**Kick-off: electric cargo multirotor for slung loads**

We are starting an unmanned, electric multirotor that lifts building material to huts, masts and avalanche fences that no road reaches. Three contractors will fly the first aircraft on their own jobs. They need something that they can move, feed and mend on site while we learn from them. Plan for 30 aircraft a year.

What it has to do:

- Carry 320 kg slung underneath, and let it go in flight on the pilot's command. Loads arrive on an eye of 12 mm rope.
- Hover for 8 minutes with that load.
- Weigh no more than 300 kg ready to fly, without the load.
- Fit inside a 7 m circle, blade tips included.
- Travel standing on its own landing gear, within the 2.55 m legal road width and 2.2 m high. Two people with hand tools get it ready for the road in an hour.
- Let one person change the batteries. Nothing that they lift may exceed 12 kg.
- Land under control after the failure of any one motor, battery or flight computer. The load may be dropped first.
- Let the crew cut power to the rotors from outside their reach.
- Work in rain.
- Stand without its load on a 15 degree slope, and survive a landing at three times its own weight on one side.
- Take 300 N sideways at any rotor position, because the crew will push and steady it there.

We have a general machine shop, sheet-metal and welding bays and an electronics bench. Regular suppliers cover composites, castings, forgings, mouldings, extrusions, rubber, springs, textiles and surface finishing.

# The design

**Lift inside seven metres**

I start with 245 kg for the aircraft with its batteries, so it hovers at 565 kg. That 245 is an estimate until something stands on a scale.

Sixteen single rotors on one ring inside 7 m could be 1.14 m across and sweep 16.4 m². Eight discs of 1.626 m sweep 16.6 m², so the extra arms gain nothing. Eight single large rotors would avoid one rotor working in another's wash, but a stopped motor would take a whole corner away. I choose eight arms with a coaxial pair on each.

With rotor axes at 2,200 mm, neighbours are 1,684 apart and the discs clear each other by 58 mm. The span is 4,400 + 1,626 = 6,026 mm.

Each arm holds up 565 / 8 = 71 kgf in hover. The chosen motor and 64 x 23 inch propeller give 145 kgf a pair at peak, 1,160 kgf in all, or 2.05 times the full weight. I estimate 25 to 29 N m a motor in hover, or up to 29 x 1.09 = 32 at the higher mass found below, against 32 rated and 60 for three seconds. That is the tightest number in the design. A stator core of 23 mm would hold only 25, which hover could exceed by 27 %; this one is 30 mm long and gives 25 x 30 / 23 = 32.6. At 0.21 N m/A, 32 N m takes 152 A, so the controllers and their plugs are rated at 160.

The propeller bolts straight to the rotor cap, without gears. Two 6004 bearings stand 35 mm apart between centres. The lower one is held by a land and a circlip and takes thrust both ways; the upper floats on a wave spring. In forward flight the rigid propeller may tilt the hub by 70 N m, an estimate, which puts 70 / 0.035 = 2.0 kN on each bearing. Should a bearing break up, the retainer's rim under the circlip still keeps the rotor on.

**An arm that folds and still carries 1,420 N**

The aircraft has to shrink from 6 m to 2.55 m. Removable arms would mean parting six leads on each arm at every move, so I fold them. Downward is impossible: the arms' axes are 720 mm above the ground and the outer arm is longer than that. The arms fold upward by 115 degrees, where each leans inward on a stop under its own weight.

The hinge lies 54 mm above the arm's axis and the lock pin 57 below. Peak thrust at 1,088 mm makes 1.55 kN m, so the lock carries 1,550 / 0.111 = 14 kN. A 12 mm alloy steel pin in double shear sees about 62 MPa. A nut keeps it from shaking out, and the same pin locks the folded arm through a second pair of ears. The fold halves are milled from 7075, with all three pin holes made in one set-up.

The arm tube is 80 x 3 in carbon fibre, two thirds of it laid lengthwise and the rest round the tube for the clamps. At the edge of the outer root clamp the moment is 1,420 x 1.711 = 2.43 kN m. Over a section modulus of 13.5 cm³ that gives 180 MPa, ignoring the help of the strut below. I expect such a tube to stand at least 400, and a length in its clamps is to be bent to one and a half times that moment before the first flight.

Aluminium tubes would be easier to replace on site, but they weigh 31 kg. Carbon saves some 12 of these; without that, the aircraft would come to 297 + 12 = 309 kg, 9 over the limit. The tubes come in stock lengths, which we saw and drill. A glass ply outside and epoxy in the cut edges keep the carbon off the aluminium fittings, which it would corrode in the rain.

Eight ring braces tie the arms together at 991 mm. The crew's 300 N at a rotor becomes at worst, on an arm over a splayed leg, 300 x 1,670 / 461 = 1.1 kN there. A 32 x 1.5 tube, 644 mm between its pins, buckles at some 27 kN. All the stays share one outside diameter, so one fork end fits them all. Rails and side bars are loaded in bending and get a 6 mm wall.

**A flat centre, with the load hung under the clamps**

Two laser-cut 3 mm decks, 96 mm apart, take the arms between them in split clamps. A bonded sleeve, screwed to both decks, takes each arm's pull and twist.

A single eye in the middle of the deck would hang the load on unsupported sheet. Instead, eight webbing slings run from bars under the inner clamps to one steel plate. At full thrust the load pulls like 320 x 2.05 = 656 kg, so the swivel eye and shackle are 1.5 t items. A rope leads on to an electric release hook rated at 1 t.

Four upright and four splayed legs stand on two skids, 890 mm apart.

At 30 aircraft a year I avoid casting and injection moulds. Flat parts are laser-cut, collars and clamps milled from plate, and motor bases and caps turned and then milled. The motor mount and controller sleeve are extrusions, because one section gives the ring and both seats; their bores and the motor seats are then machined. The avionics cover is vacuum-formed ASA. Motor windings and magnets, propellers, speed controllers, packs, contactors and flight controllers are bought.

**Eight packs that never meet**

One big battery fails the 12 kg limit and is a single point of failure. Eight packs of 69 V, 30 Ah and 10 kg stand in the bays between the arms. Each feeds the upper motor of one arm and the lower motor of the next, so a dead pack leaves every arm with a working rotor.

Hover takes about 88 kW, or 88,000 / 8 / 69 = 159 A a pack. From 30 Ah that is 11.3 minutes to empty, and 9.6 when 15 % is kept back.

Contactors and fuses stand between the decks, walled in by bulkheads and the inner clamps, with sealing grommets and a drain. Two stop receivers hold the contactors, and a hand transmitter opens them. Two flight controllers run from two 12 V rails, and either can send all sixteen motor signals.

The leads cross each fold in a 25 mm conduit, over a bell-mouthed liner in each half. Three slow turns inside the inner tube pay out the length that folding needs.

**Building and mending it**

The lower deck is fitted out first. Legs, skids, rails and inner arms follow, then the walls and upper deck, then the ring braces. Each motor is built whole on the bench, and its four screws are reached through slots in the cap. The outer arms are pinned on, and lugs go on their studs through a hatch under the avionics. Slings and packs come next and propellers last. A motor or controller can be changed without opening the frame; for a new outer arm, the leads must be drawn again through the hatch.

**Where it stands against the brief**

- Payload of 320 kg: met on thrust. Heating of motors and controllers is to be tested with the full load, since at the higher mass below hover can take up to 32 N m, all that the motors are rated to hold. If they run too hot, the stator core must be longer still.
- Release in flight: provided by the electric hook, whose throat takes the 12 mm rope; to be tested under load.
- Hover for 8 minutes: 9.6 calculated, or 8.4 at the higher mass below, to be tested together with motor temperature. Both are sea-level figures; at 2,000 m the thinner air takes some 10 % more power, which would use up the smaller margin and leave 8.4 / 1.10 = 7.6 minutes, a miss. The brief names no height, so I ask the buyer: must the full load hover for 8 minutes up there?
- Mass of 300 kg: to be weighed. The 245 allows nothing for choosing aluminium decks and fittings, which may add some 24, for the stronger motors and controllers, some 12, or for the copper leads, some 16 more. At 297 kg hover power would rise by (617 / 565)^1.5, or 14 %, which leaves about 8.4 minutes, and motor torque by 9 %.
- 7 m circle: met, 6.03 m.
- Road size: met with propellers off, about 2.3 m wide and 1.92 m high.
- Ready in an hour: to be tested. Nothing holds the blades when folded, and they would stand above the 2.2 m limit, so 96 propeller screws come out. This is the fold's real weakness. If two people overrun the hour, a quick-release hub must replace the screws; the model has none yet.
- Battery handling: the weight is met, 10 kg each. The change by one person is to be tested, because they reach half a metre over a ring brace and must first lay the pack's leads aside. Should that prove too far, the braces need pins that come out by hand.
- One failure: a lost pack stops two rotors. With the load dropped, the rotor left alone on each of those two arms carries up to its arm's whole share, 245 / 8 = 31 kgf, or 37 at the higher mass, a little less than the 35 or 39 of loaded hover. In four of the eight bays the lost pair turns the same way, so yaw control needs a flight test, as does the change-over between flight controllers.
- Remote power cut: provided, to be tested on the ground first.
- Rain: to be tested. Water through the cap slots leaves by drains in the motor base.
- 15 degree slope: met for tipping; with the mass near arm height it tips at about atan(445 / 720) = 32 degrees. Grip on wet grass is to be tested.
- Hard landing: not shown yet. Four legs share 7.2 kN, or 8.7 at the higher mass, which is only some 8 MPa along each tube. Bending of the skids and splayed legs comes on top and is to be worked out before release. The joints need a drop test.
- 300 N sideways: met by calculation. The fold sees 300 x 1.088 = 326 N m about an upright axis. Its faces bear 35 mm or more to one side of the pins' middle, so the two pins share 326 / 0.035 = 9.3 kN, against 14 kN on the lock alone in flight. The tube beyond the ring sees about 27 MPa, of the 400 that I expect it to stand.

design.py (build123d, millimetres) builds the pieces and their assembly, and ends with product, the parts list, where each made piece names the folder of its shop programs. Its other words: bodies: what moves as one, the first standing still; joins: how the copies of a body hold; joints: a tree, each at 0 in the pose drawn; after: joints that move first; stops: copies that meet at the end of a range; cables: drawn only; order: each copy with the way it comes from, and how far; show: about six seconds of the product at work; comes_out: pulls right out; slack: loose by nature, but captive; beside: lies by the product; carries: the load of its use; yearly: how many are made in a year; spec: the ratings, loads, sizes and flows of such a product; drives: what moves each axis; tools: tool points with their payload; balances: it walks, flies, swims or balances. Part 1 of 3:

FILE: design.py
"""Heavy-lift cargo multirotor: eight folding arms, sixteen coaxial rotors, 320 kg on slings."""
from collections import defaultdict
from math import acos, atan2, cos, degrees, floor, hypot, pi, radians, sin, sqrt, tan

from build123d import *


# ---------------------------------------------------------------- sizes
ARMS = 8
SECTOR = 360 / ARMS
ARM_Z = 720  # arm axes above the floor
MOTOR_R = 2200  # rotor axes from the centre
ARM_D, ARM_WALL = 80, 3
BOND, COLLAR_BOND = 0.2, 0.1  # play for epoxy in a tube socket, and in a collar before its screw draws it shut
LEAD_IN = 0.5
SLIT = 2
PITCH = {3: 0.5, 4: 0.7, 5: 0.8, 6: 1, 8: 1.25, 10: 1.5, 12: 1.75, 16: 2}
CLEAR = {3: 3.4, 4: 4.5, 5: 5.5, 6: 6.6, 8: 8.2, 12: 12.5, 16: 17}
PEG_HOLE = 3.2  # for an M3 screw that places a sleeve or collar on its tube while the epoxy sets
ARM_SEAT, EXTRUDED_BORE = ARM_D + 2 * BOND, 79.6  # an arm's seats are bored out of the extrusions

# centre frame; a bay is the room between two arms, with x outward and y across
DECK_T, DECK_GAP = 3, 96
DECK_FLAT, DECK_CORNER = 548, 575
DECK_LOW, DECK_TOP = ARM_Z - DECK_GAP / 2 - DECK_T, ARM_Z + DECK_GAP / 2 + DECK_T
DRAIN_D, DRAIN_X, HATCH_D = 5, 20, 380  # the hatch, under the avionics tray, opens on the switchgear
WALL_R, WALL_L, WALL_T = 540, 356, 2
TAB_L, TAB_Y, TAB_PLAY, TAB_LEAD = 40, 120, 0.2, 1.5
BULKHEAD_R, BULKHEAD_W, BREATHER = 264, 99, (-30, 30)  # between the inner clamps, sealed in with mastic
BREATHER_W = 4
PORT_D, PORT_Y, PORT_Z, PIP_D, PIP_Z = 26, (-150, 0, 150), 4, 10, -30
VENT_L, VENT_W, VENT_Y = 64, 16, (-96, -47, 47, 96)
CLAMP_W, CLAMP_T, CLAMP_BOLT_Y = 110, 14, 47
SPIGOT_D, SPIGOT_H, SPIGOT_Y, SPIGOT_HOLE = 6, 2.5, 28, 6.2  # two place each clamp half on its deck
INNER_CLAMP_R, UPRIGHT_R, SPLAYED_R = 270, 482, 530  # the outer clamps lie over the legs
ROOT_D, ROOT_FROM, ROOT_TO, ROOT_FIN_Y, ROOT_FIN_W = 85, 320, 440, 30, 14  # a sleeve that ties each arm to both decks
ROOT_SCREWS, ROOT_HOLE, ROOT_THREAD = [(x, side * ROOT_FIN_Y) for x in (340, 420) for side in (-1, 1)], 8.4, 11
ROOT_PEG, ROOT_RIB_W, ROOT_RIB_Y = 380, 8, 45.5
SPACER_D, SPACER_R, SPACER_Y, PILLAR_THREAD = 10, 203, 42, 15
GROMMET_D, GROMMET_BORE, GROMMET_RIM, GROMMET_L = 25, 21, 5, 7
LEAD_GROMMET_D, SMALL_GROMMET_D, SMALL_LEAD_D = 20, 8, 4  # each seals round one lead

# packs
PACK_R, PACK_L, PACK_W, PACK_H, PACK_PLAY = 330, 160, 130, 250, 1
PAD_T, PAD_SQUEEZE, WHITE_PAD_H, RED_PAD_H, RED_BAYS = 25, 7, 160, 133, (6, 7)
ROD_D, ROD_L = 8, 125
RODS = [(x, side * y) for x, y in ((524, 42), (470, 76), (350, 76)) for side in (-1, 1)]
FLOOR_FROM, FLOOR_TO, FLOOR_W = 326, 534, 170
FLOOR_Z = DECK_LOW - ROD_L
STRAP_R, STRAP_W, STRAP_T = 385, 25, 2
GUIDE_T, GUIDE_LEAN, GUIDE_L, GUIDE_Y, GUIDE_W = 2, 60, 44, 25, 20  # two ramps that lead a pack through the lower deck
GUIDE_FROM, GUIDE_TO, GUIDE_FOOT_W, GUIDE_BEND = 501, 534, 100, PACK_R + PACK_L + PACK_PLAY + 2 * GUIDE_T
PLUG_R, PLUG_HEIGHTS, PLUG, PLUG_PIN, PLUG_GRIP = 430, (46, 20), (50, 52, 22), (14, 18), 0.04  # plus above minus
DATA_AT, DATA_PLUG, DATA_PINS, DATA_GROMMET = (350, 42), (20, 10, 22), ((5, -5), (4, 5)), (248, -12)  # a pack's monitor plug and its lead's way in
PIN_L = 8  # of the small plugs
PACK_LEAD_D, PACK_LEAD_R, PACK_LEAD_Y = 14, 312, 20  # the pack leads, and where they go through the upper deck
CLEAT_R, CLEAT_Y, CLEAT_PITCH, CLEAT_MOUTH = DECK_FLAT + 12, -98, 18, 11.5  # where a cleat grips them
CLEAT_FROM, CLEAT_TO, CLEAT_W, CLEAT_T, CLEAT_SCREWS = 514, 570, 42, 5, (521, 534)

# switchgear, one set in each bay
CONTACTOR_R, CONTACTOR_D, CONTACTOR_H, CONTACTOR_SCREW_X = 135, 56, 54, 34
STUD_X, STUD_L, PLUS_H, MINUS_H, MINUS_R, STANDOFF_D = 13.5, 16, 60, 40, 178, 20
FUSE_CENTRES, FUSE_BODY, FUSE_SPREAD = 51, (29, 19, 11), 50  # the MEGA bolt-down size
PALM_W, PALM_T, LUG_NECK, TERMINAL_NUT_H = 16, 1.5, 13, 8
PACK_LUG, ARM_LEAD_LUG, FEED_FUSE = (2 * PALM_T, 14, 45), (PALM_T, 9, 30), (PALM_T, 10, 34)  # palm, barrel, length
PLUS_TURN, FEED_TURN, MINUS_TURNS, FEED_BAYS = -15, 60, {1: 67.5, -1: -90}, (4, 0)
PACK_LEAD_Z = DECK_LOW + DECK_T + MINUS_H + 2 * PALM_T + PACK_LUG[1] / 2
CONVERTER_Y, CONVERTER, CONVERTER_SCREW_X = 42, (80, 36, 22), 30

# avionics
COVER_FLAT, COVER_DIAGONAL, COVER_H, COVER_LEAN = 192, 215, 80, 34
COVER_T, COVER_FLANGE, COVER_ROUND, COVER_EDGE = 2.5, 20, 50, 10
TRAY_T, LOOM_R = 2, 165
BOARD_W, BOARD_T, BOARD_HOLES, BOARD_PLUG_R, BOARD_LIFT = 170, 1.6, 156, 72, 10
SHELF, SHELF_T, SHELF_LIFT, SHELF_WINDOW = (230, 190), 2, 30, (80, 40)
PILOT, PILOT_Y, DAMPER_T = (85, 45, 22), 52, 4  # flight controllers
GNSS_D, GNSS_H, GNSS_ON_COVER = 50, 16, (0, -95)
GNSS_ON_SHELF, GNSS_HOLE = (-84, 0), 10
RADIO, RADIO_AT, STOP_RECEIVERS = (30, 36, 14), (84, 48), [(-84, -48), (84, 0)]
ANTENNAS, HEADING_ANTENNA, ANTENNA_H, ANTENNA_HOLE = [(250, 180), (200, 150)], (-370, -93), 135, 6.5
SWITCH_AT, SWITCH_BODY = (-24, 238), (30, 22, 22)

# fold joint
FOLD_R, FOLD_RANGE = 1112, 115  # folded, an arm leans inward on its stop, and its lock pin goes through the stow ears
FOLD_L, FOLD_D, FOLD_FLATS = 110, 90, 89
FOLD_SEAT, FOLD_THROAT, THROAT_EDGE = 24, 66, 1.5
LINER_BORE, LINER_LIP, LINER_ROUND, LINER_FLANGE_D, LINER_FLANGE_T, LINER_EDGE = 50, 64, 17, 78, 2, 2
BOSS_L, BOSS_W, KNUCKLE_W, KNUCKLE_R, KNUCKLE_PLAY = 34, 70, 28, 12, 0.2
HINGE_Z, LOCK_Z, PIN_D, PIN_PLAY, LOCK_HOLE = 54, -57, 12, 0.05, 12.2
RELIEF, NOTCH_Z, EAR_SLOT_Z = KNUCKLE_R + 1.5, 37.5, 44
KNUCKLE_FLAT = 0.5  # where a knuckle meets the joint face or the back of the boss
EAR_LEAN = (180 - FOLD_RANGE) / 2  # the stow ears of the two halves come in line when the arm is folded
STOW_X = BOSS_L - KNUCKLE_R + KNUCKLE_FLAT
STOW_Z = HINGE_Z + STOW_X * tan(radians(EAR_LEAN))
RIB_W, RIB_TOP, RIB_SCREW_Z, RIB_SEAT, RIB_SCREWS = 20, 56, 50, 8, (52, 68, 84, 100)
GROOVES = ((60, 92), (76, 88), (92, 92))  # place and root diameter: two notch the rib, one runs all round
SAW_D, SAW_X, SAW_Z = 50, 60, 63  # the slit runs out in an arc
FOLD_PEGS, CHEEK_SCREW_X = (45, 88), 7
BLEND, CORNER, DEEP_CORNER = 9.5, 4.2, 5.2  # inside corners
KNOB_D, KNOB_L, KNOB_GRIP, KNOB_PRESS = 24, 14, 11, 0.05  # the pin is knurled in its knob
KEY_FLATS, KEY_DEPTH = 6, 6  # a hexagon key holds the lock pin while its nut is run on
LOCK_SPIGOT, LOCK_RELIEF = 8, (6.2, 2.5)  # plain length of the lock pin in the far lug, and its thread's relief
LOCK_TIP = 12  # beyond the far lug the pin takes a lock nut, so it can't shake out
TUBE_FROM, TUBE_TO = 250, 2268

# stays: ring braces, struts, rails and bars, pinned between collars
STAY_D, STAY_WALL, RAIL_WALL = 32, 1.5, 6  # rails and side bars are loaded in bending, so their wall is thick
COLLAR_L, COLLAR_WALL, ARM_COLLAR_WALL, LUG_W, LUG_REACH = 22, 4, 5, 10, 17
LONG_COLLAR_L, COLLAR_PEG = 36, 120  # a cross rail pulls sideways on its lugs, so their collars are long; a peg's angle from the lug
EAR_W, EAR_SCREW, EAR_L = 16, 7.5, 12.5
COLLAR_R = FOLD_R - FOLD_L - COLLAR_L / 2
FORK_D, FORK_L, FORK_SEAT, FORK_PEG = 38, 60, 24, 44
FORK_NOSE, FORK_TIP, FORK_NECK, FORK_SHOULDER = 13, 12, 10, 22
FORK_GAP, FORK_W, FORK_DEPTH = LUG_W + 0.3, 22, 14
RAIL_Z, STRUT_FOOT_Z, BAR_Z = 250, 240, 370

# landing gear
LEG_D, LEG_WALL = 40, 2.5
SKID_L, SKID_SLEEVE_D, SKID_SLEEVE_L, SKID_SLEEVES = 1240, 52, 80, (335, 578)
SKID_SLEEVE_WALL = 6.6  # the hose grips the skid
SKID_Z = SKID_SLEEVE_D / 2
SKID_X, SPLAYED_X = UPRIGHT_R * cos(radians(SECTOR / 2)), SPLAYED_R * sin(radians(SECTOR / 2))
SPLAY = degrees(atan2(SKID_X - SPLAYED_X, DECK_LOW - SKID_Z))
SOCKET_D, SOCKET_L, SOCKET_PEG = 46, 44, 24
FLANGE, UPRIGHT_SEAT, SPLAYED_SEAT = (118, 52, 14), 14, 28
SOCKET_SCREW, ACCESS_D = 52, 12  # a key reaches these screws beside the arm, through the upper deck
SOCKET_HOLE = (CLAMP_BOLT_Y * cos(radians(SECTOR / 2)), CLAMP_BOLT_Y * sin(radians(SECTOR / 2)))
TEE_R, TEE_W = 24, 50

# slings
BAR_D, BAR_WAIST, BAR_TOP = 25, 15, 10.5
SLING_W, SLING_T = 30, 2
WEAR_L, WEAR_T = 115, 1.5
PLATE_Z, PLATE_T, PLATE_RIM, PLATE_RIM_R, PLATE_SLOT = 124, 8, 8, 68, (10, 36)
SLING_RUN, SLING_RISE = INNER_CLAMP_R - PLATE_RIM_R, DECK_LOW - BAR_TOP - PLATE_Z
EYE_DROP, EYE_BORE, EYE_WIRE, EYE_SHANK = 33, 35, 14, 30  # a swivel lifting eye M16
EYE_HUB_D, EYE_HUB_H, EYE_JOURNAL, EYE_HEAD, EYE_PLAY = 36, 12, 20, (26, 4), 0.2
SHACKLE_D, SHACKLE_JAW, SHACKLE_L = 13, 20, 41
SHACKLE_Z = PLATE_Z - PLATE_T / 2 - EYE_DROP - (EYE_BORE - SHACKLE_D) / 2
HOOK_AT, HOOK_T, HOOK_CASE, HOOK_JAW = (-20, 170), 34, (62, 84), 125

# pod; x from the rotor axis
POD_D, SEAT_Z, MOUNT_W, MOUNT_FROM, MOUNT_TO = 86, 60, 76, -93, 90
MOUNT_SKIN, MOUNT_VOID, MOUNT_THREAD, SEAT_STOCK = 4, 50, 15, 0.5
POD_RIB_W, POD_RIB_Y, POD_PEGS, POD_BOLT = 14, 45.5, (-70, -28, 52), 14
GLUE_HOLE, GLUE_HOLES, GLUE_Z = 3, (-45, 25), 26  # where the epoxy goes in
SLEEVE_FROM, SLEEVE_W, ESC_Z = -237, 54, 44
ESC_X, ESC, ESC_BODY, ESC_FINNED, ESC_STEP = -275, (155.6, 83.6, 54.3), 32, 125, 20
ESC_SCREW_X, ESC_SCREW_Y = (-225, -133), 22
ESC_NOTCH, ESC_NOTCHES, ESC_RIBS, ESC_CAP, ESC_CASE_SCREWS = (5, 3.5), 7, (13, 19, 25), 7, (-245, -227)
ESC_PLUG, ESC_PINS, ESC_PLUG_Z = (24, 14, 18), ((7, -6), (6, 6)), 22  # unlike pins key a plug
PHASE_PLUG, PHASE_PINS, PHASE_Z, PHASE_HOLE = (22, 8, 20), ((5, -7), (5, 0), (6, 7)), 6, 24
LAMP_PLUG, LAMP_PINS, LAMP_PLUG_Z = (12, 7, 12), ((3, -3), (2.5, 3)), 8
HOOD_T, HOOD_FROM, HOOD_TO, HOOD_W, HOOD_H = 1.5, -149, -94, 88, 20
POD_LEAD_X = -320  # where the leads come out of the arm
BEZEL_D, BEZEL_H, BEZEL_L, BEZEL_PEG = 84, 6, 20, 80
LAMP_D, LAMP_L, LAMP_LEAD_D = 60, 14, 8

# motor; z from its seat toward the propeller
BASE_D, BASE_FLOOR, BASE_RIM, BASE_RIM_H = 172, 4, 3, 12
BASE_PILOT_D, BASE_PILOT_H, BASE_BOLTS = 48, 2, 62
WINDOW_D, WINDOW_R, WINDOWS = 22, 71, 12
CUP_FLOOR, CUP_ROUND = 7, 2  # the cup's floor leads the propeller's tilting moment from the hub to the screws
CUP_DRAIN_R, CUP_DRAINS = 47, 4  # rain that falls through the cap's slots runs out of the stator's cup
HUB_D, HUB_H, LAND_D, CUP_BORE, LEDGE_D = 50, 51, 38, 106, 118
BEARING_BORE, BEARING_D, BEARING_W, INNER_RING_D = 20, 42, 12, 27  # 6004-2RS
STATOR_D, STATOR_BORE, STATOR_H, STATOR_Z, SLOTS, COIL_H, SEAT_PLAY = 155.6, 112, 30, 18, 36, 42, 0.05
RING_D, RING_BORE, RING_Z, RING_H = 167.1, 162, 14, 40
POLES, MAGNET_BORE = 44, 156.8
CAP_D, CAP_Z, CAP_T, CAP_CROWN, CAP_HUB_D, CAP_TOP = 182, 60, 2.5, 65, 74, 74
VANES, VANE_GAP, VANE_BORE, CAP_SPIGOT = 18, 19, 154, 4
CAP_HUB_Z, CAP_BOSS_D, SHOULDER_D, SHOULDER_H, SPACER_RING_D = 58, 40, 26, 1, 25
KEY_SLOT_W, KEY_SLOT_ARC = 12, 30  # four slots over the base's screws, so that a motor comes off whole
CAP_BORE, CAP_PRESS, SHAFT_FLANGE_D, SHAFT_FLANGE_Z, SHAFT_TOP, SHAFT_THREAD = 22, 0.04, 32, 71, 85, 20
SHAFT_PRESS, HOUSING_PRESS, HOUSING_PLAY = 0.01, 0.01, 0.02  # bearing seats: k5 on the shaft; K7 for the fixed one, H7 for the one that floats
CIRCLIP_D, CIRCLIP_T, CIRCLIP_GROOVE, PRELOAD_H = 44.5, 1.75, 1.85, 2  # DIN 472 for a 42 bore; the wave spring as fitted
CIRCLIP_LUG = 5.9  # DIN 472: how far the lugs stand in from the groove's floor
RETAINER_D, RETAINER_T, RETAINER_STEP, SHAFT_FOOT = 39, 7, 0.5, BASE_FLOOR + 1
RETAINER_NECK_D, RETAINER_RIM_T = 31, 4

# propeller, 64 x 23 inch: six M6 on a 60 circle, 20 centre hole
PROP_D, PROP_HUB_D, PROP_HUB_H, PROP_PCD, PROP_BOLTS, PROP_BORE = 1626, 76, 22, 60, 6, 20
PROP_Z = SEAT_Z + CAP_TOP + PROP_HUB_H / 2
WASHER_D, WASHER_T, TRAILING_T = 72, 4, 0.8
# radius, leading edge, chord, blade angle, thickness, rise
BLADE = [(20, 26, 52, 0, 17, 0), (55, 28, 58, 4, 16, 0), (95, 35, 84, 12, 14, 0), (140, 43, 112, 16, 13, 0),
         (200, 46, 122, 16, 12, 0), (300, 44, 116, 15, 10, 1), (420, 39, 101, 13, 8, 3), (560, 33, 84, 11, 6, 5),
         (690, 27, 69, 9, 5, 7), (770, 20, 58, 8, 4, 7), (PROP_D / 2, -2, 34, 7, 2, 3)]
UPPER_SPIN = (-1, -1, 1, 1, -1, -1, 1, 1)  # 1 is anticlockwise from above; the lower rotor turns the other way
UPPER_ANGLE = (144, 70, 88, 73, 122, 12, 90, 16)
LOWER_ANGLE = (125, 58, 93, 54, 87, 36, 84, 8)

ON = (Align.CENTER, Align.CENTER, Align.MIN)
UNDER = (Align.CENTER, Align.CENTER, Align.MAX)
AHEAD = (Align.MIN, Align.CENTER, Align.MIN)
SIDES = (-1, 1)


# ---------------------------------------------------------------- features that many pieces share
def drill(d, depth):
    """A hole down from each current location."""
    Cylinder(d / 2, depth, align=UNDER, mode=Mode.SUBTRACT)


def tap(d, depth):
    """A blind tapped hole, its core three pitches deeper."""
    drill(d, depth)
    drill(d - PITCH[d], depth + 3 * PITCH[d])


def lead_in(d, size=LEAD_IN):
    """The chamfer at the mouth of a bore."""
    Cone(d / 2, d / 2 + size, size, align=UNDER, mode=Mode.SUBTRACT)


def facing(origin, normal):
    return Plane(origin=origin, z_dir=normal).location


def bore_for_arm(start, end):
    """A seat for the arm along x, with a lead-in at each end."""
    with Locations(facing((start, 0, 0), (-1, 0, 0)), facing((end, 0, 0), (1, 0, 0))):
        drill(ARM_SEAT, end - start)
        lead_in(ARM_SEAT)


def sockets(pins):
    """Sprung sockets for a small plug's pins, which are (diameter, x)."""
    for d, x in pins:
        with Locations((x, 0)):
            drill(d - PLUG_GRIP, PIN_L + 1)


def half_section(points):
    """(radius, z) points as a face to revolve about z."""
    with BuildSketch(Plane.XZ) as section:
        Polygon(*points, align=None)
    return section.sketch


def octagon(flat, diagonal, corner):
    """A square with its corners cut and rounded."""
    with BuildSketch() as outline:
        Rectangle(2 * flat, 2 * flat)
        Rectangle(2 * diagonal, 2 * diagonal, rotation=45, mode=Mode.INTERSECT)
        fillet(outline.vertices(), corner)
    return outline.sketch


def on_circle(vertices, radius):
    """Those of a sketch's corners that lie on a circle about its origin."""
    return vertices.filter_by(lambda v: abs(hypot(v.X, v.Y) - radius) < 1e-3)


def tube(d, wall, length, holes=()):
    """A tube up z; holes are (diameter, z, angle) through one wall."""
    with BuildPart() as piece:
        with BuildSketch():
            Circle(d / 2)
            Circle(d / 2 - wall, mode=Mode.SUBTRACT)
        extrude(amount=length)
        for size, z, angle in holes:
            with Locations(Rot(0, 0, angle) * facing((d / 2, 0, z), (1, 0, 0))):
                drill(size, d / 4)
    return piece.part


# ---------------------------------------------------------------- centre frame
ARM_TURNS = [Rot(0, 0, SECTOR / 2 + k * SECTOR) for k in range(ARMS)]
BAY_TURNS = [Rot(0, 0, k * SECTOR) for k in range(ARMS)]
SPLAYED = (1, 2, 5, 6)  # the arms that stand over a splayed leg
OUTER_CLAMP_R = [SPLAYED_R if k in SPLAYED else UPRIGHT_R for k in range(ARMS)]
SPACERS = [turn * Pos(SPACER_R, side * SPACER_Y) for turn in BAY_TURNS[::2] for side in SIDES]
SHELF_POSTS = [Pos(sx * BOARD_HOLES / 2, sy * BOARD_HOLES / 2) for sx in SIDES for sy in SIDES]
BOARD_POSTS = [*SHELF_POSTS, Pos(0, 0)]
CLEAT_HOLES = [turn * Pos(x, CLEAT_Y) for turn in BAY_TURNS for x in CLEAT_SCREWS]
LEG_TOPS = [(turn * Pos(r, 0)).position for turn, r in zip(ARM_TURNS, OUTER_CLAMP_R)]
FUSE_ENDS = {side: Pos(CONTACTOR_R - STUD_X, 0) * Pos(Vector(FUSE_CENTRES, 0).rotate(Axis.Z, side * FUSE_SPREAD)) for side in SIDES}
MINUS_STUD, PACK_STUD, FUSE_STUD = Pos(MINUS_R, PACK_LEAD_Y), Pos(CONTACTOR_R + STUD_X, 0), Pos(CONTACTOR_R - STUD_X, 0)
STANDOFFS = [turn * at for turn in BAY_TURNS for at in (*FUSE_ENDS.values(), MINUS_STUD)]
UNIT_SCREWS = [turn * Pos(CONTACTOR_R + side * CONTACTOR_SCREW_X, 0) for turn in BAY_TURNS for side in SIDES]
UNIT_SCREWS += [Pos(sx * CONVERTER_SCREW_X, sy * CONVERTER_Y) for sx in SIDES for sy in SIDES]
CLAMPS = [turn * Pos(r, 0) for turn, outer in zip(ARM_TURNS, OUTER_CLAMP_R) for r in (INNER_CLAMP_R, outer)]
SOCKET_SCREWS = [[Pos(top.X, top.Y) * Rot(0, 0, 0 if k in SPLAYED else 90) * Pos(side * SOCKET_SCREW, 0) for side in SIDES] for k, top in enumerate(LEG_TOPS)]
LEAD_HOLES = [turn * Pos(PACK_LEAD_R, side * PACK_LEAD_Y) for turn in BAY_TURNS for side in SIDES]
DATA_HOLES = [turn * Pos(*DATA_GROMMET) for turn in BAY_TURNS]


def deck_outline(opening):
    """What both decks share: the edge, the pack openings, the walls' slots and the bolt holes."""
    with BuildSketch() as deck:
        RegularPolygon(DECK_FLAT, ARMS, major_radius=False, rotation=SECTOR / 2)
        RegularPolygon(DECK_CORNER, ARMS, major_radius=False, mode=Mode.INTERSECT)
        with Locations(*[turn * Pos(PACK_R - PACK_PLAY + opening / 2, 0) for turn in BAY_TURNS]):
            RectangleRounded(opening, PACK_W + 2 * (STRAP_T + PACK_PLAY), 3, mode=Mode.SUBTRACT)
        with Locations(*[turn * Pos(WALL_R + WALL_T / 2, side * TAB_Y) for turn in BAY_TURNS for side in SIDES]):
            Rectangle(WALL_T + 2 * TAB_PLAY, TAB_L + 2 * TAB_PLAY, mode=Mode.SUBTRACT)
        for d, y in ((CLEAR[6], CLAMP_BOLT_Y), (SPIGOT_HOLE, SPIGOT_Y)):
            with Locations(*[at * Pos(0, side * y) for at in CLAMPS for side in SIDES]):
                Circle(d / 2, mode=Mode.SUBTRACT)
        with Locations(*[turn * Pos(x, y) for turn in ARM_TURNS for x, y in ROOT_SCREWS]):
            Circle(ROOT_HOLE / 2, mode=Mode.SUBTRACT)
        with Locations(*SPACERS):
            Circle(CLEAR[5] / 2, mode=Mode.SUBTRACT)
    return deck.sketch


def make_lower_deck():
    with BuildPart() as deck:
        extrude(deck_outline(PACK_L + 2 * PACK_PLAY), amount=DECK_T)
        Hole(SMALL_GROMMET_D / 2)
        with Locations((DRAIN_X, 0)):
            Hole(DRAIN_D / 2)
        with PolarLocations(BULKHEAD_R + WALL_T / 2, ARMS):
            Box(WALL_T + 2 * TAB_PLAY, TAB_L + 2 * TAB_PLAY, DECK_T, align=ON, mode=Mode.SUBTRACT)
        with Locations(*[turn * Pos(x, y) for turn in BAY_TURNS for x, y in RODS], *UNIT_SCREWS):
            Hole(CLEAR[5] / 2)
        with Locations(*STANDOFFS):
            Hole(ROOT_HOLE / 2)
        with Locations(*[at for pair in SOCKET_SCREWS for at in pair]):
            Hole(CLEAR[6] / 2)
        with Locations(*CLEAT_HOLES):
            Hole(3 / 2)
    return deck.part


def make_upper_deck():
    with BuildPart() as deck:
        extrude(deck_outline(PACK_PLAY + PACK_L + PAD_T - PAD_SQUEEZE), amount=DECK_T)
        Hole(HATCH_D / 2)
        with Locations(*LEAD_HOLES):
            Hole(LEAD_GROMMET_D / 2)
        with Locations(*DATA_HOLES):
            Hole(SMALL_GROMMET_D / 2)
        with Locations(*[at for pair in SOCKET_SCREWS for at in pair]):
            Hole(ACCESS_D / 2)
        with Locations(*ANTENNAS, HEADING_ANTENNA):
            Hole(ANTENNA_HOLE / 2)
        with Locations(SWITCH_AT):
            Hole(CLEAR[12] / 2)
    return deck.part


def make_side_wall():
    with BuildPart() as wall:
        with BuildSketch() as outline:
            Rectangle(WALL_L, DECK_GAP)
            with GridLocations(2 * TAB_Y, 0, 2, 1):
                Rectangle(TAB_L, DECK_GAP + 2 * DECK_T)
            chamfer(outline.vertices().filter_by(lambda v: abs(v.Y) > DECK_GAP / 2 + 1), TAB_LEAD)
            with Locations(*[(y, PORT_Z) for y in PORT_Y]):
                Circle(PORT_D / 2, mode=Mode.SUBTRACT)
            with Locations(*[(y, PIP_Z) for y in PORT_Y]):
                Circle(PIP_D / 2, mode=Mode.SUBTRACT)
            with Locations(*[(y, 0) for y in VENT_Y]):
                SlotOverall(VENT_L, VENT_W, rotation=90, mode=Mode.SUBTRACT)
        extrude(amount=WALL_T)
    return wall.part


def make_bulkhead():
    """With the inner clamps it walls the switchgear in against rain and fingers."""
    with BuildPart() as wall:
        with BuildSketch() as outline:
            Rectangle(BULKHEAD_W, DECK_GAP)
            with Locations((0, -DECK_GAP / 2)):
                Rectangle(TAB_L, 2 * DECK_T)
            chamfer(outline.vertices().group_by(Axis.Y)[0], TAB_LEAD)
            with Locations(*[(side * PACK_LEAD_Y, PACK_LEAD_Z - ARM_Z) for side in SIDES]):
                Circle(LEAD_GROMMET_D / 2, mode=Mode.SUBTRACT)
            with Locations(*[(y, DECK_GAP / 2) for y in BREATHER]):
                SlotOverall(3 * BREATHER_W, BREATHER_W, rotation=90, mode=Mode.SUBTRACT)  # they also pass an antenna's lead
        extrude(amount=WALL_T)
    return wall.part


def make_root_clamp():
    """Half of a split clamp; the arm lies along x."""
    with BuildPart() as clamp:
        with BuildSketch(Plane.YZ):
            with Locations((0, SLIT / 2)):
                Rectangle(CLAMP_W, (DECK_GAP - SLIT) / 2, align=(Align.CENTER, Align.MIN))
            Circle(ARM_D / 2, mode=Mode.SUBTRACT)
        extrude(amount=CLAMP_T / 2, both=True)
        with Locations(*[(0, side * SPIGOT_Y, DECK_GAP / 2) for side in SIDES]):
            Cylinder(SPIGOT_D / 2, SPIGOT_H, align=ON)
        chamfer(clamp.edges().group_by(Axis.Z)[-1], LEAD_IN)
        with GridLocations(0, 2 * CLAMP_BOLT_Y, 1, 2):
            Hole(CLEAR[6] / 2)
    return clamp.part


def root_section(height):
    """An extruded ring round the arm, with two fins up, two down, and a rib for its peg."""
    with BuildSketch() as section:
        Circle(ROOT_D / 2)
        with GridLocations(2 * ROOT_FIN_Y, 0, 2, 1):
            Rectangle(ROOT_FIN_W, height)
        Rectangle(ROOT_RIB_Y, ROOT_RIB_W, align=(Align.MIN, Align.CENTER))
        fillet(on_circle(section.vertices(), ROOT_D / 2).filter_by(lambda v: abs(v.Y) > 1), 2)
        Circle(EXTRUDED_BORE / 2, mode=Mode.SUBTRACT)
    return section.sketch


def make_root_sleeve():
    """Bonded on the arm and screwed to both decks, it takes the arm's pull and twist."""
    with BuildPart() as sleeve:
        extrude(Plane.YZ.offset(ROOT_FROM) * root_section(DECK_GAP), amount=ROOT_TO - ROOT_FROM)
        bore_for_arm(ROOT_FROM, ROOT_TO)
        with Locations(facing((ROOT_PEG, ROOT_RIB_Y, 0), (0, 1, 0))):
            drill(3, ROOT_RIB_W)
        with Locations(*[Rot(turn, 0, 0) * Pos(x, y, DECK_GAP / 2) for turn in (0, 180) for x, y in ROOT_SCREWS]):
            tap(8, ROOT_THREAD)
    return sleeve.part


def pillar(d, length):
    """A round pillar, tapped M5 at both ends."""
    with BuildPart() as piece:
        Cylinder(d / 2, length, align=ON)
        chamfer(piece.edges().filter_by(GeomType.CIRCLE), 0.3)
        with Locations(Pos(0, 0, length), Rot(180, 0, 0)):
            tap(5, PILLAR_THREAD)
    return piece.part


def make_deck_spacer():
    return pillar(SPACER_D, DECK_GAP)


def make_pack_rod():
    return pillar(ROD_D, ROD_L)


def make_pack_floor():
    with BuildPart() as plate:
        with BuildSketch():
            with Locations(((FLOOR_FROM + FLOOR_TO) / 2, 0)):
                RectangleRounded(FLOOR_TO - FLOOR_FROM, FLOOR_W, 8)
            with Locations(*RODS):
                Circle(CLEAR[5] / 2, mode=Mode.SUBTRACT)
            with Locations(*[(STRAP_R, side * (PACK_W + STRAP_T) / 2) for side in SIDES]):
                SlotCenterToCenter(STRAP_W, STRAP_T + 2, mode=Mode.SUBTRACT)
            with Locations((PACK_R + PACK_L / 2 + 30, 0)):
                RectangleRounded(60, 90, 10, mode=Mode.SUBTRACT)  # cooling window
        extrude(amount=DECK_T)
    return plate.part


def make_pack_guide():
    """A foot under two of the rods' screws, with two fingers bent back over it."""
    middle, lean = 1.5 * GUIDE_T, radians(GUIDE_LEAN)
    setback = middle / tan(lean / 2)
    corner = Vector(GUIDE_BEND - setback, GUIDE_T / 2)
    with BuildPart() as guide:
        with Locations((GUIDE_FROM, 0)):
            Box(GUIDE_TO - GUIDE_FROM, GUIDE_FOOT_W, GUIDE_T, align=AHEAD)
        fillet(guide.edges().filter_by(Axis.Z), 4)
        with Locations(*RODS[:2]):
            Hole(CLEAR[5] / 2)
        with BuildSketch(*[Plane.XZ.offset(side * GUIDE_Y) for side in SIDES]):
            with BuildLine():
                FilletPolyline((GUIDE_FROM, GUIDE_T / 2), corner, corner + Vector(cos(lean), sin(lean)) * (setback + GUIDE_L), radius=middle)
            trace(line_width=GUIDE_T)
        extrude(amount=GUIDE_W / 2, both=True)
    return guide.part


def packing_pad(height):
    with BuildPart() as pad:
        with BuildSketch():
            RectangleRounded(PACK_W, height, 4, align=(Align.CENTER, Align.MIN))
            with GridLocations(2 * GUIDE_Y, 0, 2, 1):
                RectangleRounded(GUIDE_W + 4, 2 * GUIDE_L + 4, 4, mode=Mode.SUBTRACT)  # for the guide's fingers
        extrude(amount=PAD_T)
    return pad.part


def make_white_pad():
    return packing_pad(WHITE_PAD_H)


def make_red_pad():
    return packing_pad(RED_PAD_H)


def make_battery_pack():
    with BuildPart() as pack:
        with Locations((PACK_R, 0)):
            Box(PACK_L, PACK_W, PACK_H, align=AHEAD)
        fillet(pack.edges().filter_by(Axis.Z), 6)
        chamfer(pack.edges().group_by(Axis.Z)[0], 4)
        with Locations(*[facing((PLUG_R, -PACK_W / 2, z), (0, -1, 0)) for z in PLUG_HEIGHTS]):
            drill(PLUG_PIN[0] - PLUG_GRIP, PLUG_PIN[1] + 1)
        with Locations((*DATA_AT, PACK_H)):
            sockets(DATA_PINS)
        with Locations((PACK_R + PACK_L / 2, 0, PACK_H)):
            Box(16, 100, 22, align=ON)  # carrying handle
            Box(16, 84, 15, align=ON, mode=Mode.SUBTRACT)
    return pack.part


def make_pack_plug():
    with BuildPart() as plug:
        Box(*PLUG, align=(Align.CENTER, Align.MAX, Align.CENTER))
        chamfer(plug.edges().filter_by(Axis.X), 3)
        with Locations(facing((0, 0, 0), (0, 1, 0))):
            Cylinder(PLUG_PIN[0] / 2, PLUG_PIN[1], align=ON)
    return plug.part


def small_plug(size, pins):
    """The body stands on z = 0, and the pins point down."""
    with BuildPart() as plug:
        Box(*size, align=ON)
        chamfer(plug.edges().filter_by(Axis.Z), 1.5)
        for d, x in pins:
            with Locations((x, 0)):
                Cylinder(d / 2, PIN_L, align=UNDER)
    return plug.part


def make_pack_strap():
    with BuildPart() as strap:
        with BuildSketch(Plane.YZ):
            RectangleRounded(PACK_W + 2 * STRAP_T, PACK_H + DECK_T + 2 * STRAP_T, STRAP_T)
            Rectangle(PACK_W, PACK_H + DECK_T, mode=Mode.SUBTRACT)
        extrude(amount=STRAP_W / 2, both=True)
    return strap.part


def make_lead_cleat():
    """The two pack leads squeeze through its mouths into their seats."""
    with BuildPart() as cleat:
        with BuildSketch():
            with Locations((CLEAT_FROM, 0)):
                RectangleRounded(CLEAT_TO - CLEAT_FROM, CLEAT_W, 4, align=(Align.MIN, Align.CENTER))
            with Locations(*[(CLEAT_R, side * CLEAT_PITCH / 2) for side in SIDES]):
                Circle(PACK_LEAD_D / 2, mode=Mode.SUBTRACT)
                Rectangle(CLEAT_TO - CLEAT_R, CLEAT_MOUTH, align=(Align.MIN, Align.CENTER), mode=Mode.SUBTRACT)
            with Locations(*[(x, 0) for x in CLEAT_SCREWS]):
                Circle(CLEAR[3] / 2, mode=Mode.SUBTRACT)
        extrude(amount=CLEAT_T)
    return cleat.part


def grommet(d, bore):
    with BuildPart() as piece:
        Cylinder((d + GROMMET_RIM) / 2, 2, align=ON)
        Cylinder(d / 2, GROMMET_L, align=UNDER)
        Hole(bore / 2)
    return piece.part


# ---------------------------------------------------------------- switchgear and avionics
def cable_lug(palm, barrel, length):
    """For an M8 stud; the barrel lies along x."""
    with BuildPart() as lug:
        with BuildSketch():
            with Locations((LUG_NECK / 2, 0)):
                SlotCenterToCenter(LUG_NECK, PALM_W)
        extrude(amount=palm)
        with BuildSketch(Plane.YZ.offset(LUG_NECK)):
            with Locations((0, barrel / 2)):
                SlotOverall(barrel + 1, barrel)
        extrude(amount=length - LUG_NECK)
        Hole(ROOT_HOLE / 2)
    return lug.part


def make_branch_fuse():
    with BuildPart() as fuse:
        with Locations((FUSE_CENTRES / 2, 0, PALM_T / 2)):
            Box(*FUSE_BODY)
        with BuildSketch():
            with Locations((FUSE_CENTRES / 2, 0)):
                SlotCenterToCenter(FUSE_CENTRES, PALM_W)
        extrude(amount=PALM_T)
        with Locations((0, 0), (FUSE_CENTRES, 0)):
            Hole(ROOT_HOLE / 2)
    return fuse.part


def standoff(height):
    """An insulator with an M8 insert in its foot and a stud on top."""
    with BuildPart() as piece:
        Cylinder(STANDOFF_D / 2, height, align=ON)
        Cylinder(8 / 2, height + STUD_L, align=ON)
        with Locations(Rot(180, 0, 0)):
            drill(8, 12)
    return piece.part


def make_contactor():
    with BuildPart() as contactor:
        with BuildSketch():
            SlotCenterToCenter(2 * CONTACTOR_SCREW_X, 14)
        extrude(amount=12)
        Cylinder(CONTACTOR_D / 2, CONTACTOR_H, align=ON)
        with GridLocations(2 * STUD_X, 0, 2, 1):
            Cylinder(STANDOFF_D / 2, PLUS_H, align=ON)
            Cylinder(8 / 2, PLUS_H + STUD_L, align=ON)
        with Locations(*[facing((side * CONTACTOR_SCREW_X, 0, 0), (0, 0, -1)) for side in SIDES]):
            drill(5, 12)
    return contactor.part


def make_converter():
    with BuildPart() as converter:
        Box(*CONVERTER, align=ON)
        with Locations((0, 0, CONVERTER[2])), GridLocations(0, 7, 1, 4):
            Box(CONVERTER[0], 4, 5, align=UNDER, mode=Mode.SUBTRACT)
        with Locations(*[facing((side * CONVERTER_SCREW_X, 0, 0), (0, 0, -1)) for side in SIDES]):
            drill(5, 12)
    return converter.part


def cover_form(inset):
    """The solid dome, less inset all round."""
    lean = radians(COVER_LEAN)
    foot = inset / cos(lean)
    with BuildPart() as dome:
        extrude(octagon(COVER_FLAT - foot, COVER_DIAGONAL - foot, COVER_ROUND + COVER_H * tan(lean) - foot),
                amount=COVER_H - inset, taper=COVER_LEAN)
        fillet(dome.faces().sort_by(Axis.Z)[-1].edges(), COVER_EDGE - inset)
    return dome.part


def cover_flange():
    return octagon(COVER_FLAT + COVER_FLANGE, COVER_DIAGONAL + COVER_FLANGE, COVER_ROUND + COVER_FLANGE)


def make_avionics_tray():
    """Shuts the hatch and carries the avionics; the cover's screws hold it."""
    with BuildPart() as tray:
        extrude(cover_flange(), amount=TRAY_T)
        with PolarLocations(LOOM_R, ARMS, SECTOR / 2):
            Hole(GROMMET_D / 2)
        with Locations(*BOARD_POSTS):
            Hole(CLEAR[3] / 2)
        with Locations(*SPACERS):
            Hole(CLEAR[5] / 2)
    return tray.part


def make_avionics_cover():
    with BuildPart() as cover:
        extrude(cover_flange(), amount=COVER_T)
        add(cover_form(0))
        add(cover_form(COVER_T), mode=Mode.SUBTRACT)
        with Locations(*SPACERS):
            Hole(CLEAR[5] / 2)
        with Locations(GNSS_ON_COVER):
            Hole(GNSS_HOLE / 2)
    return cover.part


def make_distribution_board():
    with BuildPart() as board:
        with BuildSketch():
            Rectangle(BOARD_W, BOARD_W)
            with Locations(*BOARD_POSTS):
                Circle(3.2 / 2, mode=Mode.SUBTRACT)
        extrude(amount=BOARD_T)
    return board.part


def make_avionics_shelf():
    with BuildPart() as shelf:
        with BuildSketch():
            RectangleRounded(*SHELF, 25)
            RectangleRounded(*SHELF_WINDOW, 8, mode=Mode.SUBTRACT)
            with Locations(*SHELF_POSTS):
                Circle(CLEAR[3] / 2, mode=Mode.SUBTRACT)
        extrude(amount=SHELF_T)
    return shelf.part


def make_damper_pad():
    with BuildPart() as pad:
        with BuildSketch():
            RectangleRounded(*PILOT[:2], 4)
            RectangleRounded(PILOT[0] - 24, PILOT[1] - 24, 4, mode=Mode.SUBTRACT)
        extrude(amount=DAMPER_T)
    return pad.part


def small_case(size):
    with BuildPart() as case:
        Box(*size, align=ON)
        fillet(case.edges().filter_by(Axis.Z), 4)
        chamfer(case.faces().sort_by(Axis.Z)[-1].edges(), 1.5)
    return case.part


def make_flight_controller():
    return small_case(PILOT)


def make_radio():
    return small_case(RADIO)


def make_satellite_receiver():
    with BuildPart() as puck:
        Cylinder(GNSS_D / 2, GNSS_H, align=ON)
        fillet(puck.edges().sort_by(Axis.Z)[-1], 6)
    return puck.part


def make_antenna():
    with BuildPart() as antenna:
        revolve(half_section([(0, -12), (3, -12), (3, 0), (6, 0), (6, 25), (3, 35), (3, ANTENNA_H - 45), (6, ANTENNA_H - 35),
                              (5, ANTENNA_H), (0, ANTENNA_H)]))
    return antenna.part


def make_stop_switch():
    """Its lever must be pulled up before it moves."""
    with BuildPart() as switch:
        with Locations((0, 0, -DECK_T)):
            Box(*SWITCH_BODY, align=UNDER)
            Cylinder(12 / 2, 12, align=ON)
            Cylinder(2.5, 24, align=ON)
        with Locations((0, 0, 16)):
            Cone(3.5, 5, 14, align=ON)
    return switch.part


def hex_pillar(length, stud):
    with BuildPart() as piece:
        with BuildSketch():
            RegularPolygon(5.5 / 2, 6, major_radius=False)
        extrude(amount=length)
        if stud:
            Cylinder(3 / 2, stud, align=UNDER)
        with Locations((0, 0, length)):
            drill(3, 10)
    return piece.part


# ---------------------------------------------------------------- arms
INNER_TUBE_L, OUTER_TUBE_L = FOLD_R - FOLD_SEAT - TUBE_FROM, TUBE_TO - FOLD_R - FOLD_SEAT
# on both tubes z runs outward and x up
INNER_TUBE_HOLES = [(CLEAR[4], FOLD_R - x - TUBE_FROM, side * 90) for x in FOLD_PEGS for side in SIDES]
INNER_TUBE_HOLES += [(PEG_HOLE, ROOT_PEG - TUBE_FROM, -90), (PEG_HOLE, COLLAR_R - TUBE_FROM, COLLAR_PEG - 180)]
OUTER_TUBE_HOLES = [(CLEAR[4], x - FOLD_SEAT, side * 90) for x in FOLD_PEGS for side in SIDES]
OUTER_TUBE_HOLES += [(CLEAR[5], MOTOR_R + x - FOLD_R - FOLD_SEAT, side * 90) for x in POD_PEGS for side in SIDES]
OUTER_TUBE_HOLES += [(CLEAR[6], MOTOR_R + POD_BOLT - FOLD_R - FOLD_SEAT, side * 90) for side in SIDES]
OUTER_TUBE_HOLES += [(GROMMET_D, MOTOR_R + POD_LEAD_X - FOLD_R - FOLD_SEAT, angle) for angle in (0, 180)]
LINER_SEAT, LINER_FACE = FOLD_SEAT - LINER_FLANGE_T, KNUCKLE_PLAY
LINER_BELL = LINER_FACE + sqrt(LINER_ROUND**2 - (LINER_ROUND - (LINER_LIP - LINER_BORE) / 2) ** 2)
LOCK_SHANK = (BOSS_W + KNUCKLE_W) / 2 + LOCK_SPIGOT
LOCK_HOLES = [(0, LOCK_Z), (STOW_X, STOW_Z)]  # the one pin locks the arm spread or folded


def make_inner_tube():
    return tube(ARM_D, ARM_WALL, INNER_TUBE_L, INNER_TUBE_HOLES)


def make_outer_tube():
    return tube(ARM_D, ARM_WALL, OUTER_TUBE_L, OUTER_TUBE_HOLES)


def knuckle_outline():
    """A fold half from the side: the hinge with its stow ear above, the lock lug below."""
    with BuildSketch() as side:
        Polygon((0, LOCK_Z - KNUCKLE_R), (BOSS_L - 2 * KNUCKLE_R, LOCK_Z - KNUCKLE_R), (BOSS_L, LOCK_Z + KNUCKLE_R - 1), (BOSS_L, STOW_Z),
                (STOW_X, STOW_Z), (0, HINGE_Z), align=None)
        SlotCenterPoint((STOW_X / 2, (HINGE_Z + STOW_Z) / 2), (STOW_X, STOW_Z), 2 * KNUCKLE_R)
        with Locations((0, LOCK_Z)):
            Circle(KNUCKLE_R)
    return side.sketch


def fold_half(forked):
    """A slit sleeve along +x, its joint face at x = 0. The forked half takes the other's knuckles and ear between its own."""
    with BuildPart() as half:
        with BuildSketch(Plane.YZ) as boss:
            Circle(FOLD_D / 2)
            Rectangle(BOSS_W, 2 * FOLD_D)
            fillet(on_circle(boss.vertices(), FOLD_D / 2), BLEND)
        extrude(amount=BOSS_L)
        with BuildSketch(Plane.YZ):
            with Locations((0, HINGE_Z + KNUCKLE_R + KNUCKLE_FLAT), (0, LOCK_Z - KNUCKLE_R - KNUCKLE_FLAT)):
                Rectangle(BOSS_W, 4 * KNUCKLE_R)
        extrude(amount=-KNUCKLE_R)
        extrude(Plane.XZ * knuckle_outline(), amount=FOLD_FLATS / 2, both=True, mode=Mode.INTERSECT)
        with BuildSketch(Plane.YZ.offset(BOSS_L)) as sleeve:
            Circle(FOLD_D / 2)
            Rectangle(RIB_W, RIB_TOP, align=(Align.CENTER, Align.MIN))
            fillet([v for v in on_circle(sleeve.vertices(), FOLD_D / 2) if abs(v.X) < RIB_W], BLEND)
            Rectangle(FOLD_FLATS, 2 * FOLD_D, mode=Mode.INTERSECT)
        extrude(amount=FOLD_L - BOSS_L)
        for x, root in GROOVES:
            with BuildSketch(Plane.YZ.offset(x)):
                Circle(FOLD_D)
                Circle(root / 2, mode=Mode.SUBTRACT)
            extrude(amount=SLIT / 2, both=True, mode=Mode.SUBTRACT)
        with Locations(facing((FOLD_L, 0, 0), (1, 0, 0))):
            drill(ARM_SEAT, FOLD_L - LINER_SEAT)
            drill(FOLD_THROAT, FOLD_L)
            lead_in(ARM_SEAT)
        with Locations(facing((0, 0, 0), (-1, 0, 0))):
            lead_in(FOLD_THROAT, THROAT_EDGE)
        if forked:
            with BuildSketch(Plane.YZ):
                with Locations(*[(0, side * (NOTCH_Z + FOLD_D / 2)) for side in SIDES]):
                    RectangleRounded(KNUCKLE_W + 2 * KNUCKLE_PLAY, FOLD_D, CORNER)
            extrude(amount=RELIEF, both=True, mode=Mode.SUBTRACT)
            with BuildSketch(Plane.YZ):
                with Locations((0, EAR_SLOT_Z + FOLD_D / 2)):
                    RectangleRounded(KNUCKLE_W + 2 * KNUCKLE_PLAY, FOLD_D, DEEP_CORNER)
            extrude(amount=BOSS_L + 1, mode=Mode.SUBTRACT)
        else:
            for side in SIDES:
                with BuildSketch(Plane.XZ.offset(side * KNUCKLE_W / 2)):
                    with Locations((-RELIEF, HINGE_Z + RELIEF), (-RELIEF, LOCK_Z - RELIEF)):
                        RectangleRounded(4 * RELIEF, 4 * RELIEF, CORNER)
                    with Locations(Pos(0, HINGE_Z) * Rot(0, 0, EAR_LEAN) * Pos(0, -KNUCKLE_R)):
                        Rectangle(2 * BOSS_L, BOSS_L, align=Align.MIN)  # the ramp that the other half's ears stop on
                extrude(amount=side * BOSS_W, mode=Mode.SUBTRACT)
            with Locations(*[facing((CHEEK_SCREW_X, side * FOLD_D / 2, 0), (0, side, 0)) for side in SIDES]):
                drill(6, FOLD_D / 2)
        with Locations(facing((0, BOSS_W / 2, HINGE_Z), (0, 1, 0))):
            drill(PIN_D, BOSS_W)
        with Locations(*[facing((x, BOSS_W / 2, z), (0, 1, 0)) for x, z in LOCK_HOLES]):
            drill(PIN_D if forked else LOCK_HOLE, LOCK_SHANK + 1)
            drill(8, BOSS_W)
        with BuildSketch(Plane.XZ):
            with Locations(((SAW_X + FOLD_L) / 2, SAW_Z)):
                SlotCenterToCenter(FOLD_L - SAW_X, SAW_D)
        extrude(amount=SLIT / 2, both=True, mode=Mode.SUBTRACT)
        with Locations(*[facing((x, FOLD_D / 2, RIB_SCREW_Z), (0, 1, 0)) for x in RIB_SCREWS]):
            drill(8, FOLD_D / 2 - RIB_SEAT)
            drill(CLEAR[4], FOLD_D / 2)
            drill(4, FOLD_D)
        with Locations(*[facing((x, FOLD_D / 2, 0), (0, 1, 0)) for x in FOLD_PEGS]):
            drill(4, FOLD_D)
    return half.part


def make_inner_fold():
    return fold_half(forked=True)


def make_outer_fold():
    return fold_half(forked=False)


def make_throat_liner():
    """A bell mouth that the leads turn over when the arm folds; z = 0 at the joint face. The tube's end traps its flange."""
    r, bore, flange = (FOLD_THROAT - BOND) / 2, LINER_BORE / 2, LINER_FLANGE_D / 2
    with BuildPart() as liner:
        with BuildSketch(Plane.XZ):
            with BuildLine():
                lip, waist = (LINER_LIP / 2, LINER_FACE), (bore, LINER_BELL)
                Polyline(lip, (r, LINER_FACE), (r, LINER_SEAT), (flange, LINER_SEAT), (flange, FOLD_SEAT), (bore + LINER_EDGE, FOLD_SEAT),
                         (bore, FOLD_SEAT - LINER_EDGE), waist)
                RadiusArc(waist, lip, -LINER_ROUND)
            make_face()
        revolve(axis=Axis.Z)
    return liner.part


def make_lock_pin():
    """z = 0 under the knob; the M8 tip screws through the far lug."""
    seat, r, neck = (PIN_D + KNOB_PRESS) / 2, (PIN_D - PIN_PLAY) / 2, LOCK_RELIEF[0] / 2
    thread_from, tip = -LOCK_SHANK - LOCK_RELIEF[1], -BOSS_W - LOCK_TIP
    with BuildPart() as pin:
        revolve(half_section([(0, KNOB_GRIP), (seat - LEAD_IN, KNOB_GRIP), (seat, KNOB_GRIP - LEAD_IN), (seat, 1), (r, LEAD_IN), (r, LEAD_IN - LOCK_SHANK),
                              (r - LEAD_IN, -LOCK_SHANK), (neck, -LOCK_SHANK), (neck, thread_from), (4, thread_from), (4, tip + 1), (3, tip), (0, tip)]))
        with Locations((0, 0, KNOB_GRIP)):
            drill(KEY_FLATS, KEY_DEPTH + 2)
        with BuildSketch(Plane.XY.offset(KNOB_GRIP)):
            RegularPolygon(KEY_FLATS / 2, 6, major_radius=False)
        extrude(amount=-KEY_DEPTH, mode=Mode.SUBTRACT)
    return pin.part


def make_lock_knob():
    with BuildPart() as knob:
        Cylinder(KNOB_D / 2, KNOB_L, align=ON)
        chamfer(knob.edges().filter_by(GeomType.CIRCLE), 1)
        Hole(PIN_D / 2)
    return knob.part


def make_fold_pin():
    """ISO 7379 shoulder screw, 12 x 70, M10."""
    with BuildPart() as screw:
        Cylinder(9, 9, align=ON)
        Cylinder((PIN_D - PIN_PLAY) / 2, BOSS_W, align=UNDER)
        Cylinder(5, BOSS_W + 16, align=UNDER)
        with BuildSketch(Plane.XY.offset(9)):
            RegularPolygon(3, 6, major_radius=False)
        extrude(amount=-5, mode=Mode.SUBTRACT)
    return screw.part


# ---------------------------------------------------------------- collars, forks and stays
ARM_LUG, LEG_LUG, RAIL_LUG = (ARM_D / 2 + ARM_COLLAR_WALL + LUG_REACH, LEG_D / 2 + COLLAR_WALL + LUG_REACH, STAY_D / 2 + COLLAR_WALL + LUG_REACH)

def lug_outline(r, length):
    """A lug from the side: as wide as its collar at the root, and round about its pin."""
    eye, run = COLLAR_L / 2, LUG_REACH - CORNER
    turn = atan2(length / 2, -run) - acos(eye / hypot(run, length / 2))
    x, y = r + LUG_REACH + eye * cos(turn), eye * sin(turn)
    with BuildSketch() as lug:
        with BuildLine():
            Polyline((x, y), (r + CORNER, length / 2), (r + CORNER, -length / 2), (x, -y))
            ThreePointArc((x, -y), (r + LUG_REACH + eye, 0), (x, y))
        make_face()
        with Locations((r + LUG_REACH, 0)):
            Circle(CLEAR[8] / 2, mode=Mode.SUBTRACT)
    return lug.sketch


def peg_place(r):
    return Rot(0, 0, COLLAR_PEG) * facing((r, 0, 0), (1, 0, 0))


def collar(bore, wall, lugs=(0,), length=COLLAR_L):
    """A slit collar about z, its ears toward -x, with a lug at each angle."""
    r = bore / 2 + wall
    with BuildPart() as piece:
        with BuildSketch() as outline:
            Circle(r)
            Rectangle(r + EAR_L, EAR_W, align=(Align.MAX, Align.CENTER))
            with Locations(*[Rot(0, 0, angle) for angle in lugs]):
                Rectangle(r + CORNER, LUG_W, align=(Align.MIN, Align.CENTER))
            fillet(on_circle(outline.vertices(), r), CORNER)
        extrude(amount=length / 2, both=True)
        for angle in lugs:
            extrude(Rot(0, 0, angle) * (Plane.XZ * lug_outline(r, length)), amount=LUG_W / 2, both=True)
        Hole((bore + COLLAR_BOND) / 2)
        with Locations(Pos(0, 0, length / 2), Rot(180, 0, 0) * Pos(0, 0, length / 2)):
            lead_in(bore + COLLAR_BOND)
        with Locations(peg_place(r)):
            drill(3, 2 * wall)
        Box(2 * r, SLIT, length, align=(Align.MAX, Align.CENTER, Align.CENTER), mode=Mode.SUBTRACT)
        with Locations(facing((-r - EAR_SCREW, EAR_W / 2, 0), (0, 1, 0))):
            drill(CLEAR[5], EAR_W / 2)
            drill(5, EAR_W)
    return piece.part


def make_arm_collar():
    return collar(ARM_D, ARM_COLLAR_WALL, (-90, 0, 90))


def make_leg_collar():
    return collar(LEG_D, COLLAR_WALL)


def make_long_collar():
    return collar(LEG_D, COLLAR_WALL, length=LONG_COLLAR_L)


def make_rail_collar():
    return collar(STAY_D, COLLAR_WALL)


def make_fork_end():
    """The pin lies along x through the origin, and the stay runs up z."""
    with BuildPart() as fork:
        with BuildSketch(Plane.XZ):
            with BuildLine():
                nose = (sqrt(FORK_NOSE**2 - FORK_TIP**2), -FORK_TIP)
                Polyline((FORK_NOSE, 0), (FORK_NOSE, FORK_NECK), (FORK_D / 2, FORK_SHOULDER), (FORK_D / 2, FORK_L - LEAD_IN),
                         (FORK_D / 2 - LEAD_IN, FORK_L), (0, FORK_L), (0, -FORK_TIP), nose)
                RadiusArc(nose, (FORK_NOSE, 0), -FORK_NOSE)
            make_face()
        revolve(axis=Axis.Z)
        with Locations((0, 0, FORK_L)):
            drill(STAY_D + BOND, FORK_L - FORK_SEAT)
            lead_in(STAY_D + BOND)
        with Locations((0, 0, FORK_DEPTH)):
            Box(FORK_GAP, FORK_D, FORK_L, align=UNDER, mode=Mode.SUBTRACT)
            with GridLocations(FORK_W + FORK_D, 0, 2, 1):
                Box(FORK_D, FORK_D, FORK_L, align=UNDER, mode=Mode.SUBTRACT)
        with Locations(facing((FORK_W / 2, 0, 0), (1, 0, 0))):
            drill(CLEAR[8], FORK_W)
        with Locations(facing((FORK_D / 2, 0, FORK_PEG), (1, 0, 0))):
            drill(3, FORK_D / 4)
    return fork.part


def collar_place(centre, axis, lug):
    return Plane(origin=centre, x_dir=lug, z_dir=axis).location


def pin_of(place, reach, angle=0):
    """A lug's hole, with z along its pin."""
    return place * Rot(0, 0, angle) * Pos(reach, 0, 0) * Rot(90, 0, 0)


def way_of(place, way=(0, 0, 1)):
    return (place * Pos(*way)).position - place.position


def leg_place(k):
    """z runs up the leg from the skid's axis; x lies across the skid."""
    top = LEG_TOPS[k]
    side = 1 if top.X > 0 else -1
    return Pos(side * SKID_X, top.Y, SKID_Z) * Rot(0, 0, 90 - side * 90) * Rot(0, -SPLAY * (k in SPLAYED), 0)


def leg_collar_place(k, z, lug):
    """A collar at height z on an upright leg."""
    return collar_place((LEG_TOPS[k].X, LEG_TOPS[k].Y, z), (0, 0, 1), lug)


ARM_PLACES = [turn * Pos(0, 0, ARM_Z) for turn in ARM_TURNS]
ARM_COLLARS = [arm * collar_place((COLLAR_R, 0, 0), (1, 0, 0), (0, 0, -1)) for arm in ARM_PLACES]
RAIL_ON_LEG = {k: leg_place(k) * Pos(0, 0, (RAIL_Z - SKID_Z + LEG_LUG * sin(radians(SPLAY))) / cos(radians(SPLAY))) * Rot(0, 0, 180) for k in SPLAYED}
BAR_ON_LEG = {k: leg_collar_place(k, BAR_Z, (0, -LEG_TOPS[k].Y, 0)) for k in range(ARMS) if k not in SPLAYED}
BAR_ON_BAR = {side: collar_place((side * SKID_X, 0, BAR_Z), (0, side, 0), (-side, 0, 0)) for side in SIDES}


def strut_foot(k):
    """The collar that takes an arm's strut, in the arm's own upright plane: on the rail, or on the upright leg."""
    top = LEG_TOPS[k]
    if k not in SPLAYED:
        return leg_collar_place(k, STRUT_FOOT_Z, (top.X, top.Y, 0))
    head = pin_of(ARM_COLLARS[k], ARM_LUG).position
    lug = Vector(0, head.Y - top.Y, head.Z - RAIL_Z).normalized()
    return collar_place(((top.Y + RAIL_LUG * lug.Y) * top.X / top.Y, top.Y, RAIL_Z), (top.Y, 0, 0), lug)


def strut_pins(k):
    return pin_of(strut_foot(k), RAIL_LUG if k in SPLAYED else LEG_LUG), pin_of(ARM_COLLARS[k], ARM_LUG)


def fork_places(first, second):
    """The two forks of a stay between two pins; pegs and screw heads lie on top where the pin is upright, and underneath where it slants."""
    run = second.position - first.position
    a, b = way_of(first), way_of(second)
    a = -a if a.Z < -0.9 or 0.1 < a.Z < 0.9 else a
    b = -b if a.dot(b) < 0 else b
    return Plane(origin=first.position, x_dir=a, z_dir=run).location, Plane(origin=second.position, x_dir=b, z_dir=-run).location


def peg_holes(tube_place, collars):
    """A tube's holes for the pegs of its collars."""
    spots = [(tube_place.inverse() * place * peg_place(1)).position for place in collars]
    return [(PEG_HOLE, round(spot.Z, 2), round(degrees(atan2(spot.Y, spot.X)), 2)) for spot in spots]


def stay_sizes(first, second, collars=()):
    """The cut length of a stay, and its peg holes."""
    span = (second.position - first.position).length
    a, b = fork_places(first, second)
    peg = way_of(a.inverse() * b, (1, 0, 0))
    return floor(span - 2 * FORK_SEAT), [(CLEAR[3], FORK_PEG - FORK_SEAT, 0), (CLEAR[3], span - FORK_PEG - FORK_SEAT, degrees(atan2(peg.Y, peg.X))),
                                         *peg_holes(a * Pos(0, 0, FORK_SEAT), collars)]


BRACE_PINS = [(pin_of(ARM_COLLARS[k], ARM_LUG, 90), pin_of(ARM_COLLARS[(k + 1) % ARMS], ARM_LUG, -90)) for k in range(ARMS)]
RAIL_PINS = [(pin_of(RAIL_ON_LEG[a], LEG_LUG), pin_of(RAIL_ON_LEG[b], LEG_LUG)) for a, b in ((1, 2), (5, 6))]
SIDE_BAR_PINS = [(pin_of(BAR_ON_LEG[a], LEG_LUG), pin_of(BAR_ON_LEG[b], LEG_LUG)) for a, b in ((3, 4), (7, 0))]
CROSS_BAR_PINS = tuple(pin_of(BAR_ON_BAR[side], RAIL_LUG) for side in SIDES)
STAYS = {"Ring brace": stay_sizes(*BRACE_PINS[0]), "Side strut": stay_sizes(*strut_pins(0)), "Left strut": stay_sizes(*strut_pins(1)),
         "Right strut": stay_sizes(*strut_pins(2)), "Cross rail": stay_sizes(*RAIL_PINS[0], [strut_foot(1), strut_foot(2)]),
         "Side bar": stay_sizes(*SIDE_BAR_PINS[0], [BAR_ON_BAR[-1]]), "Cross bar": stay_sizes(*CROSS_BAR_PINS)}
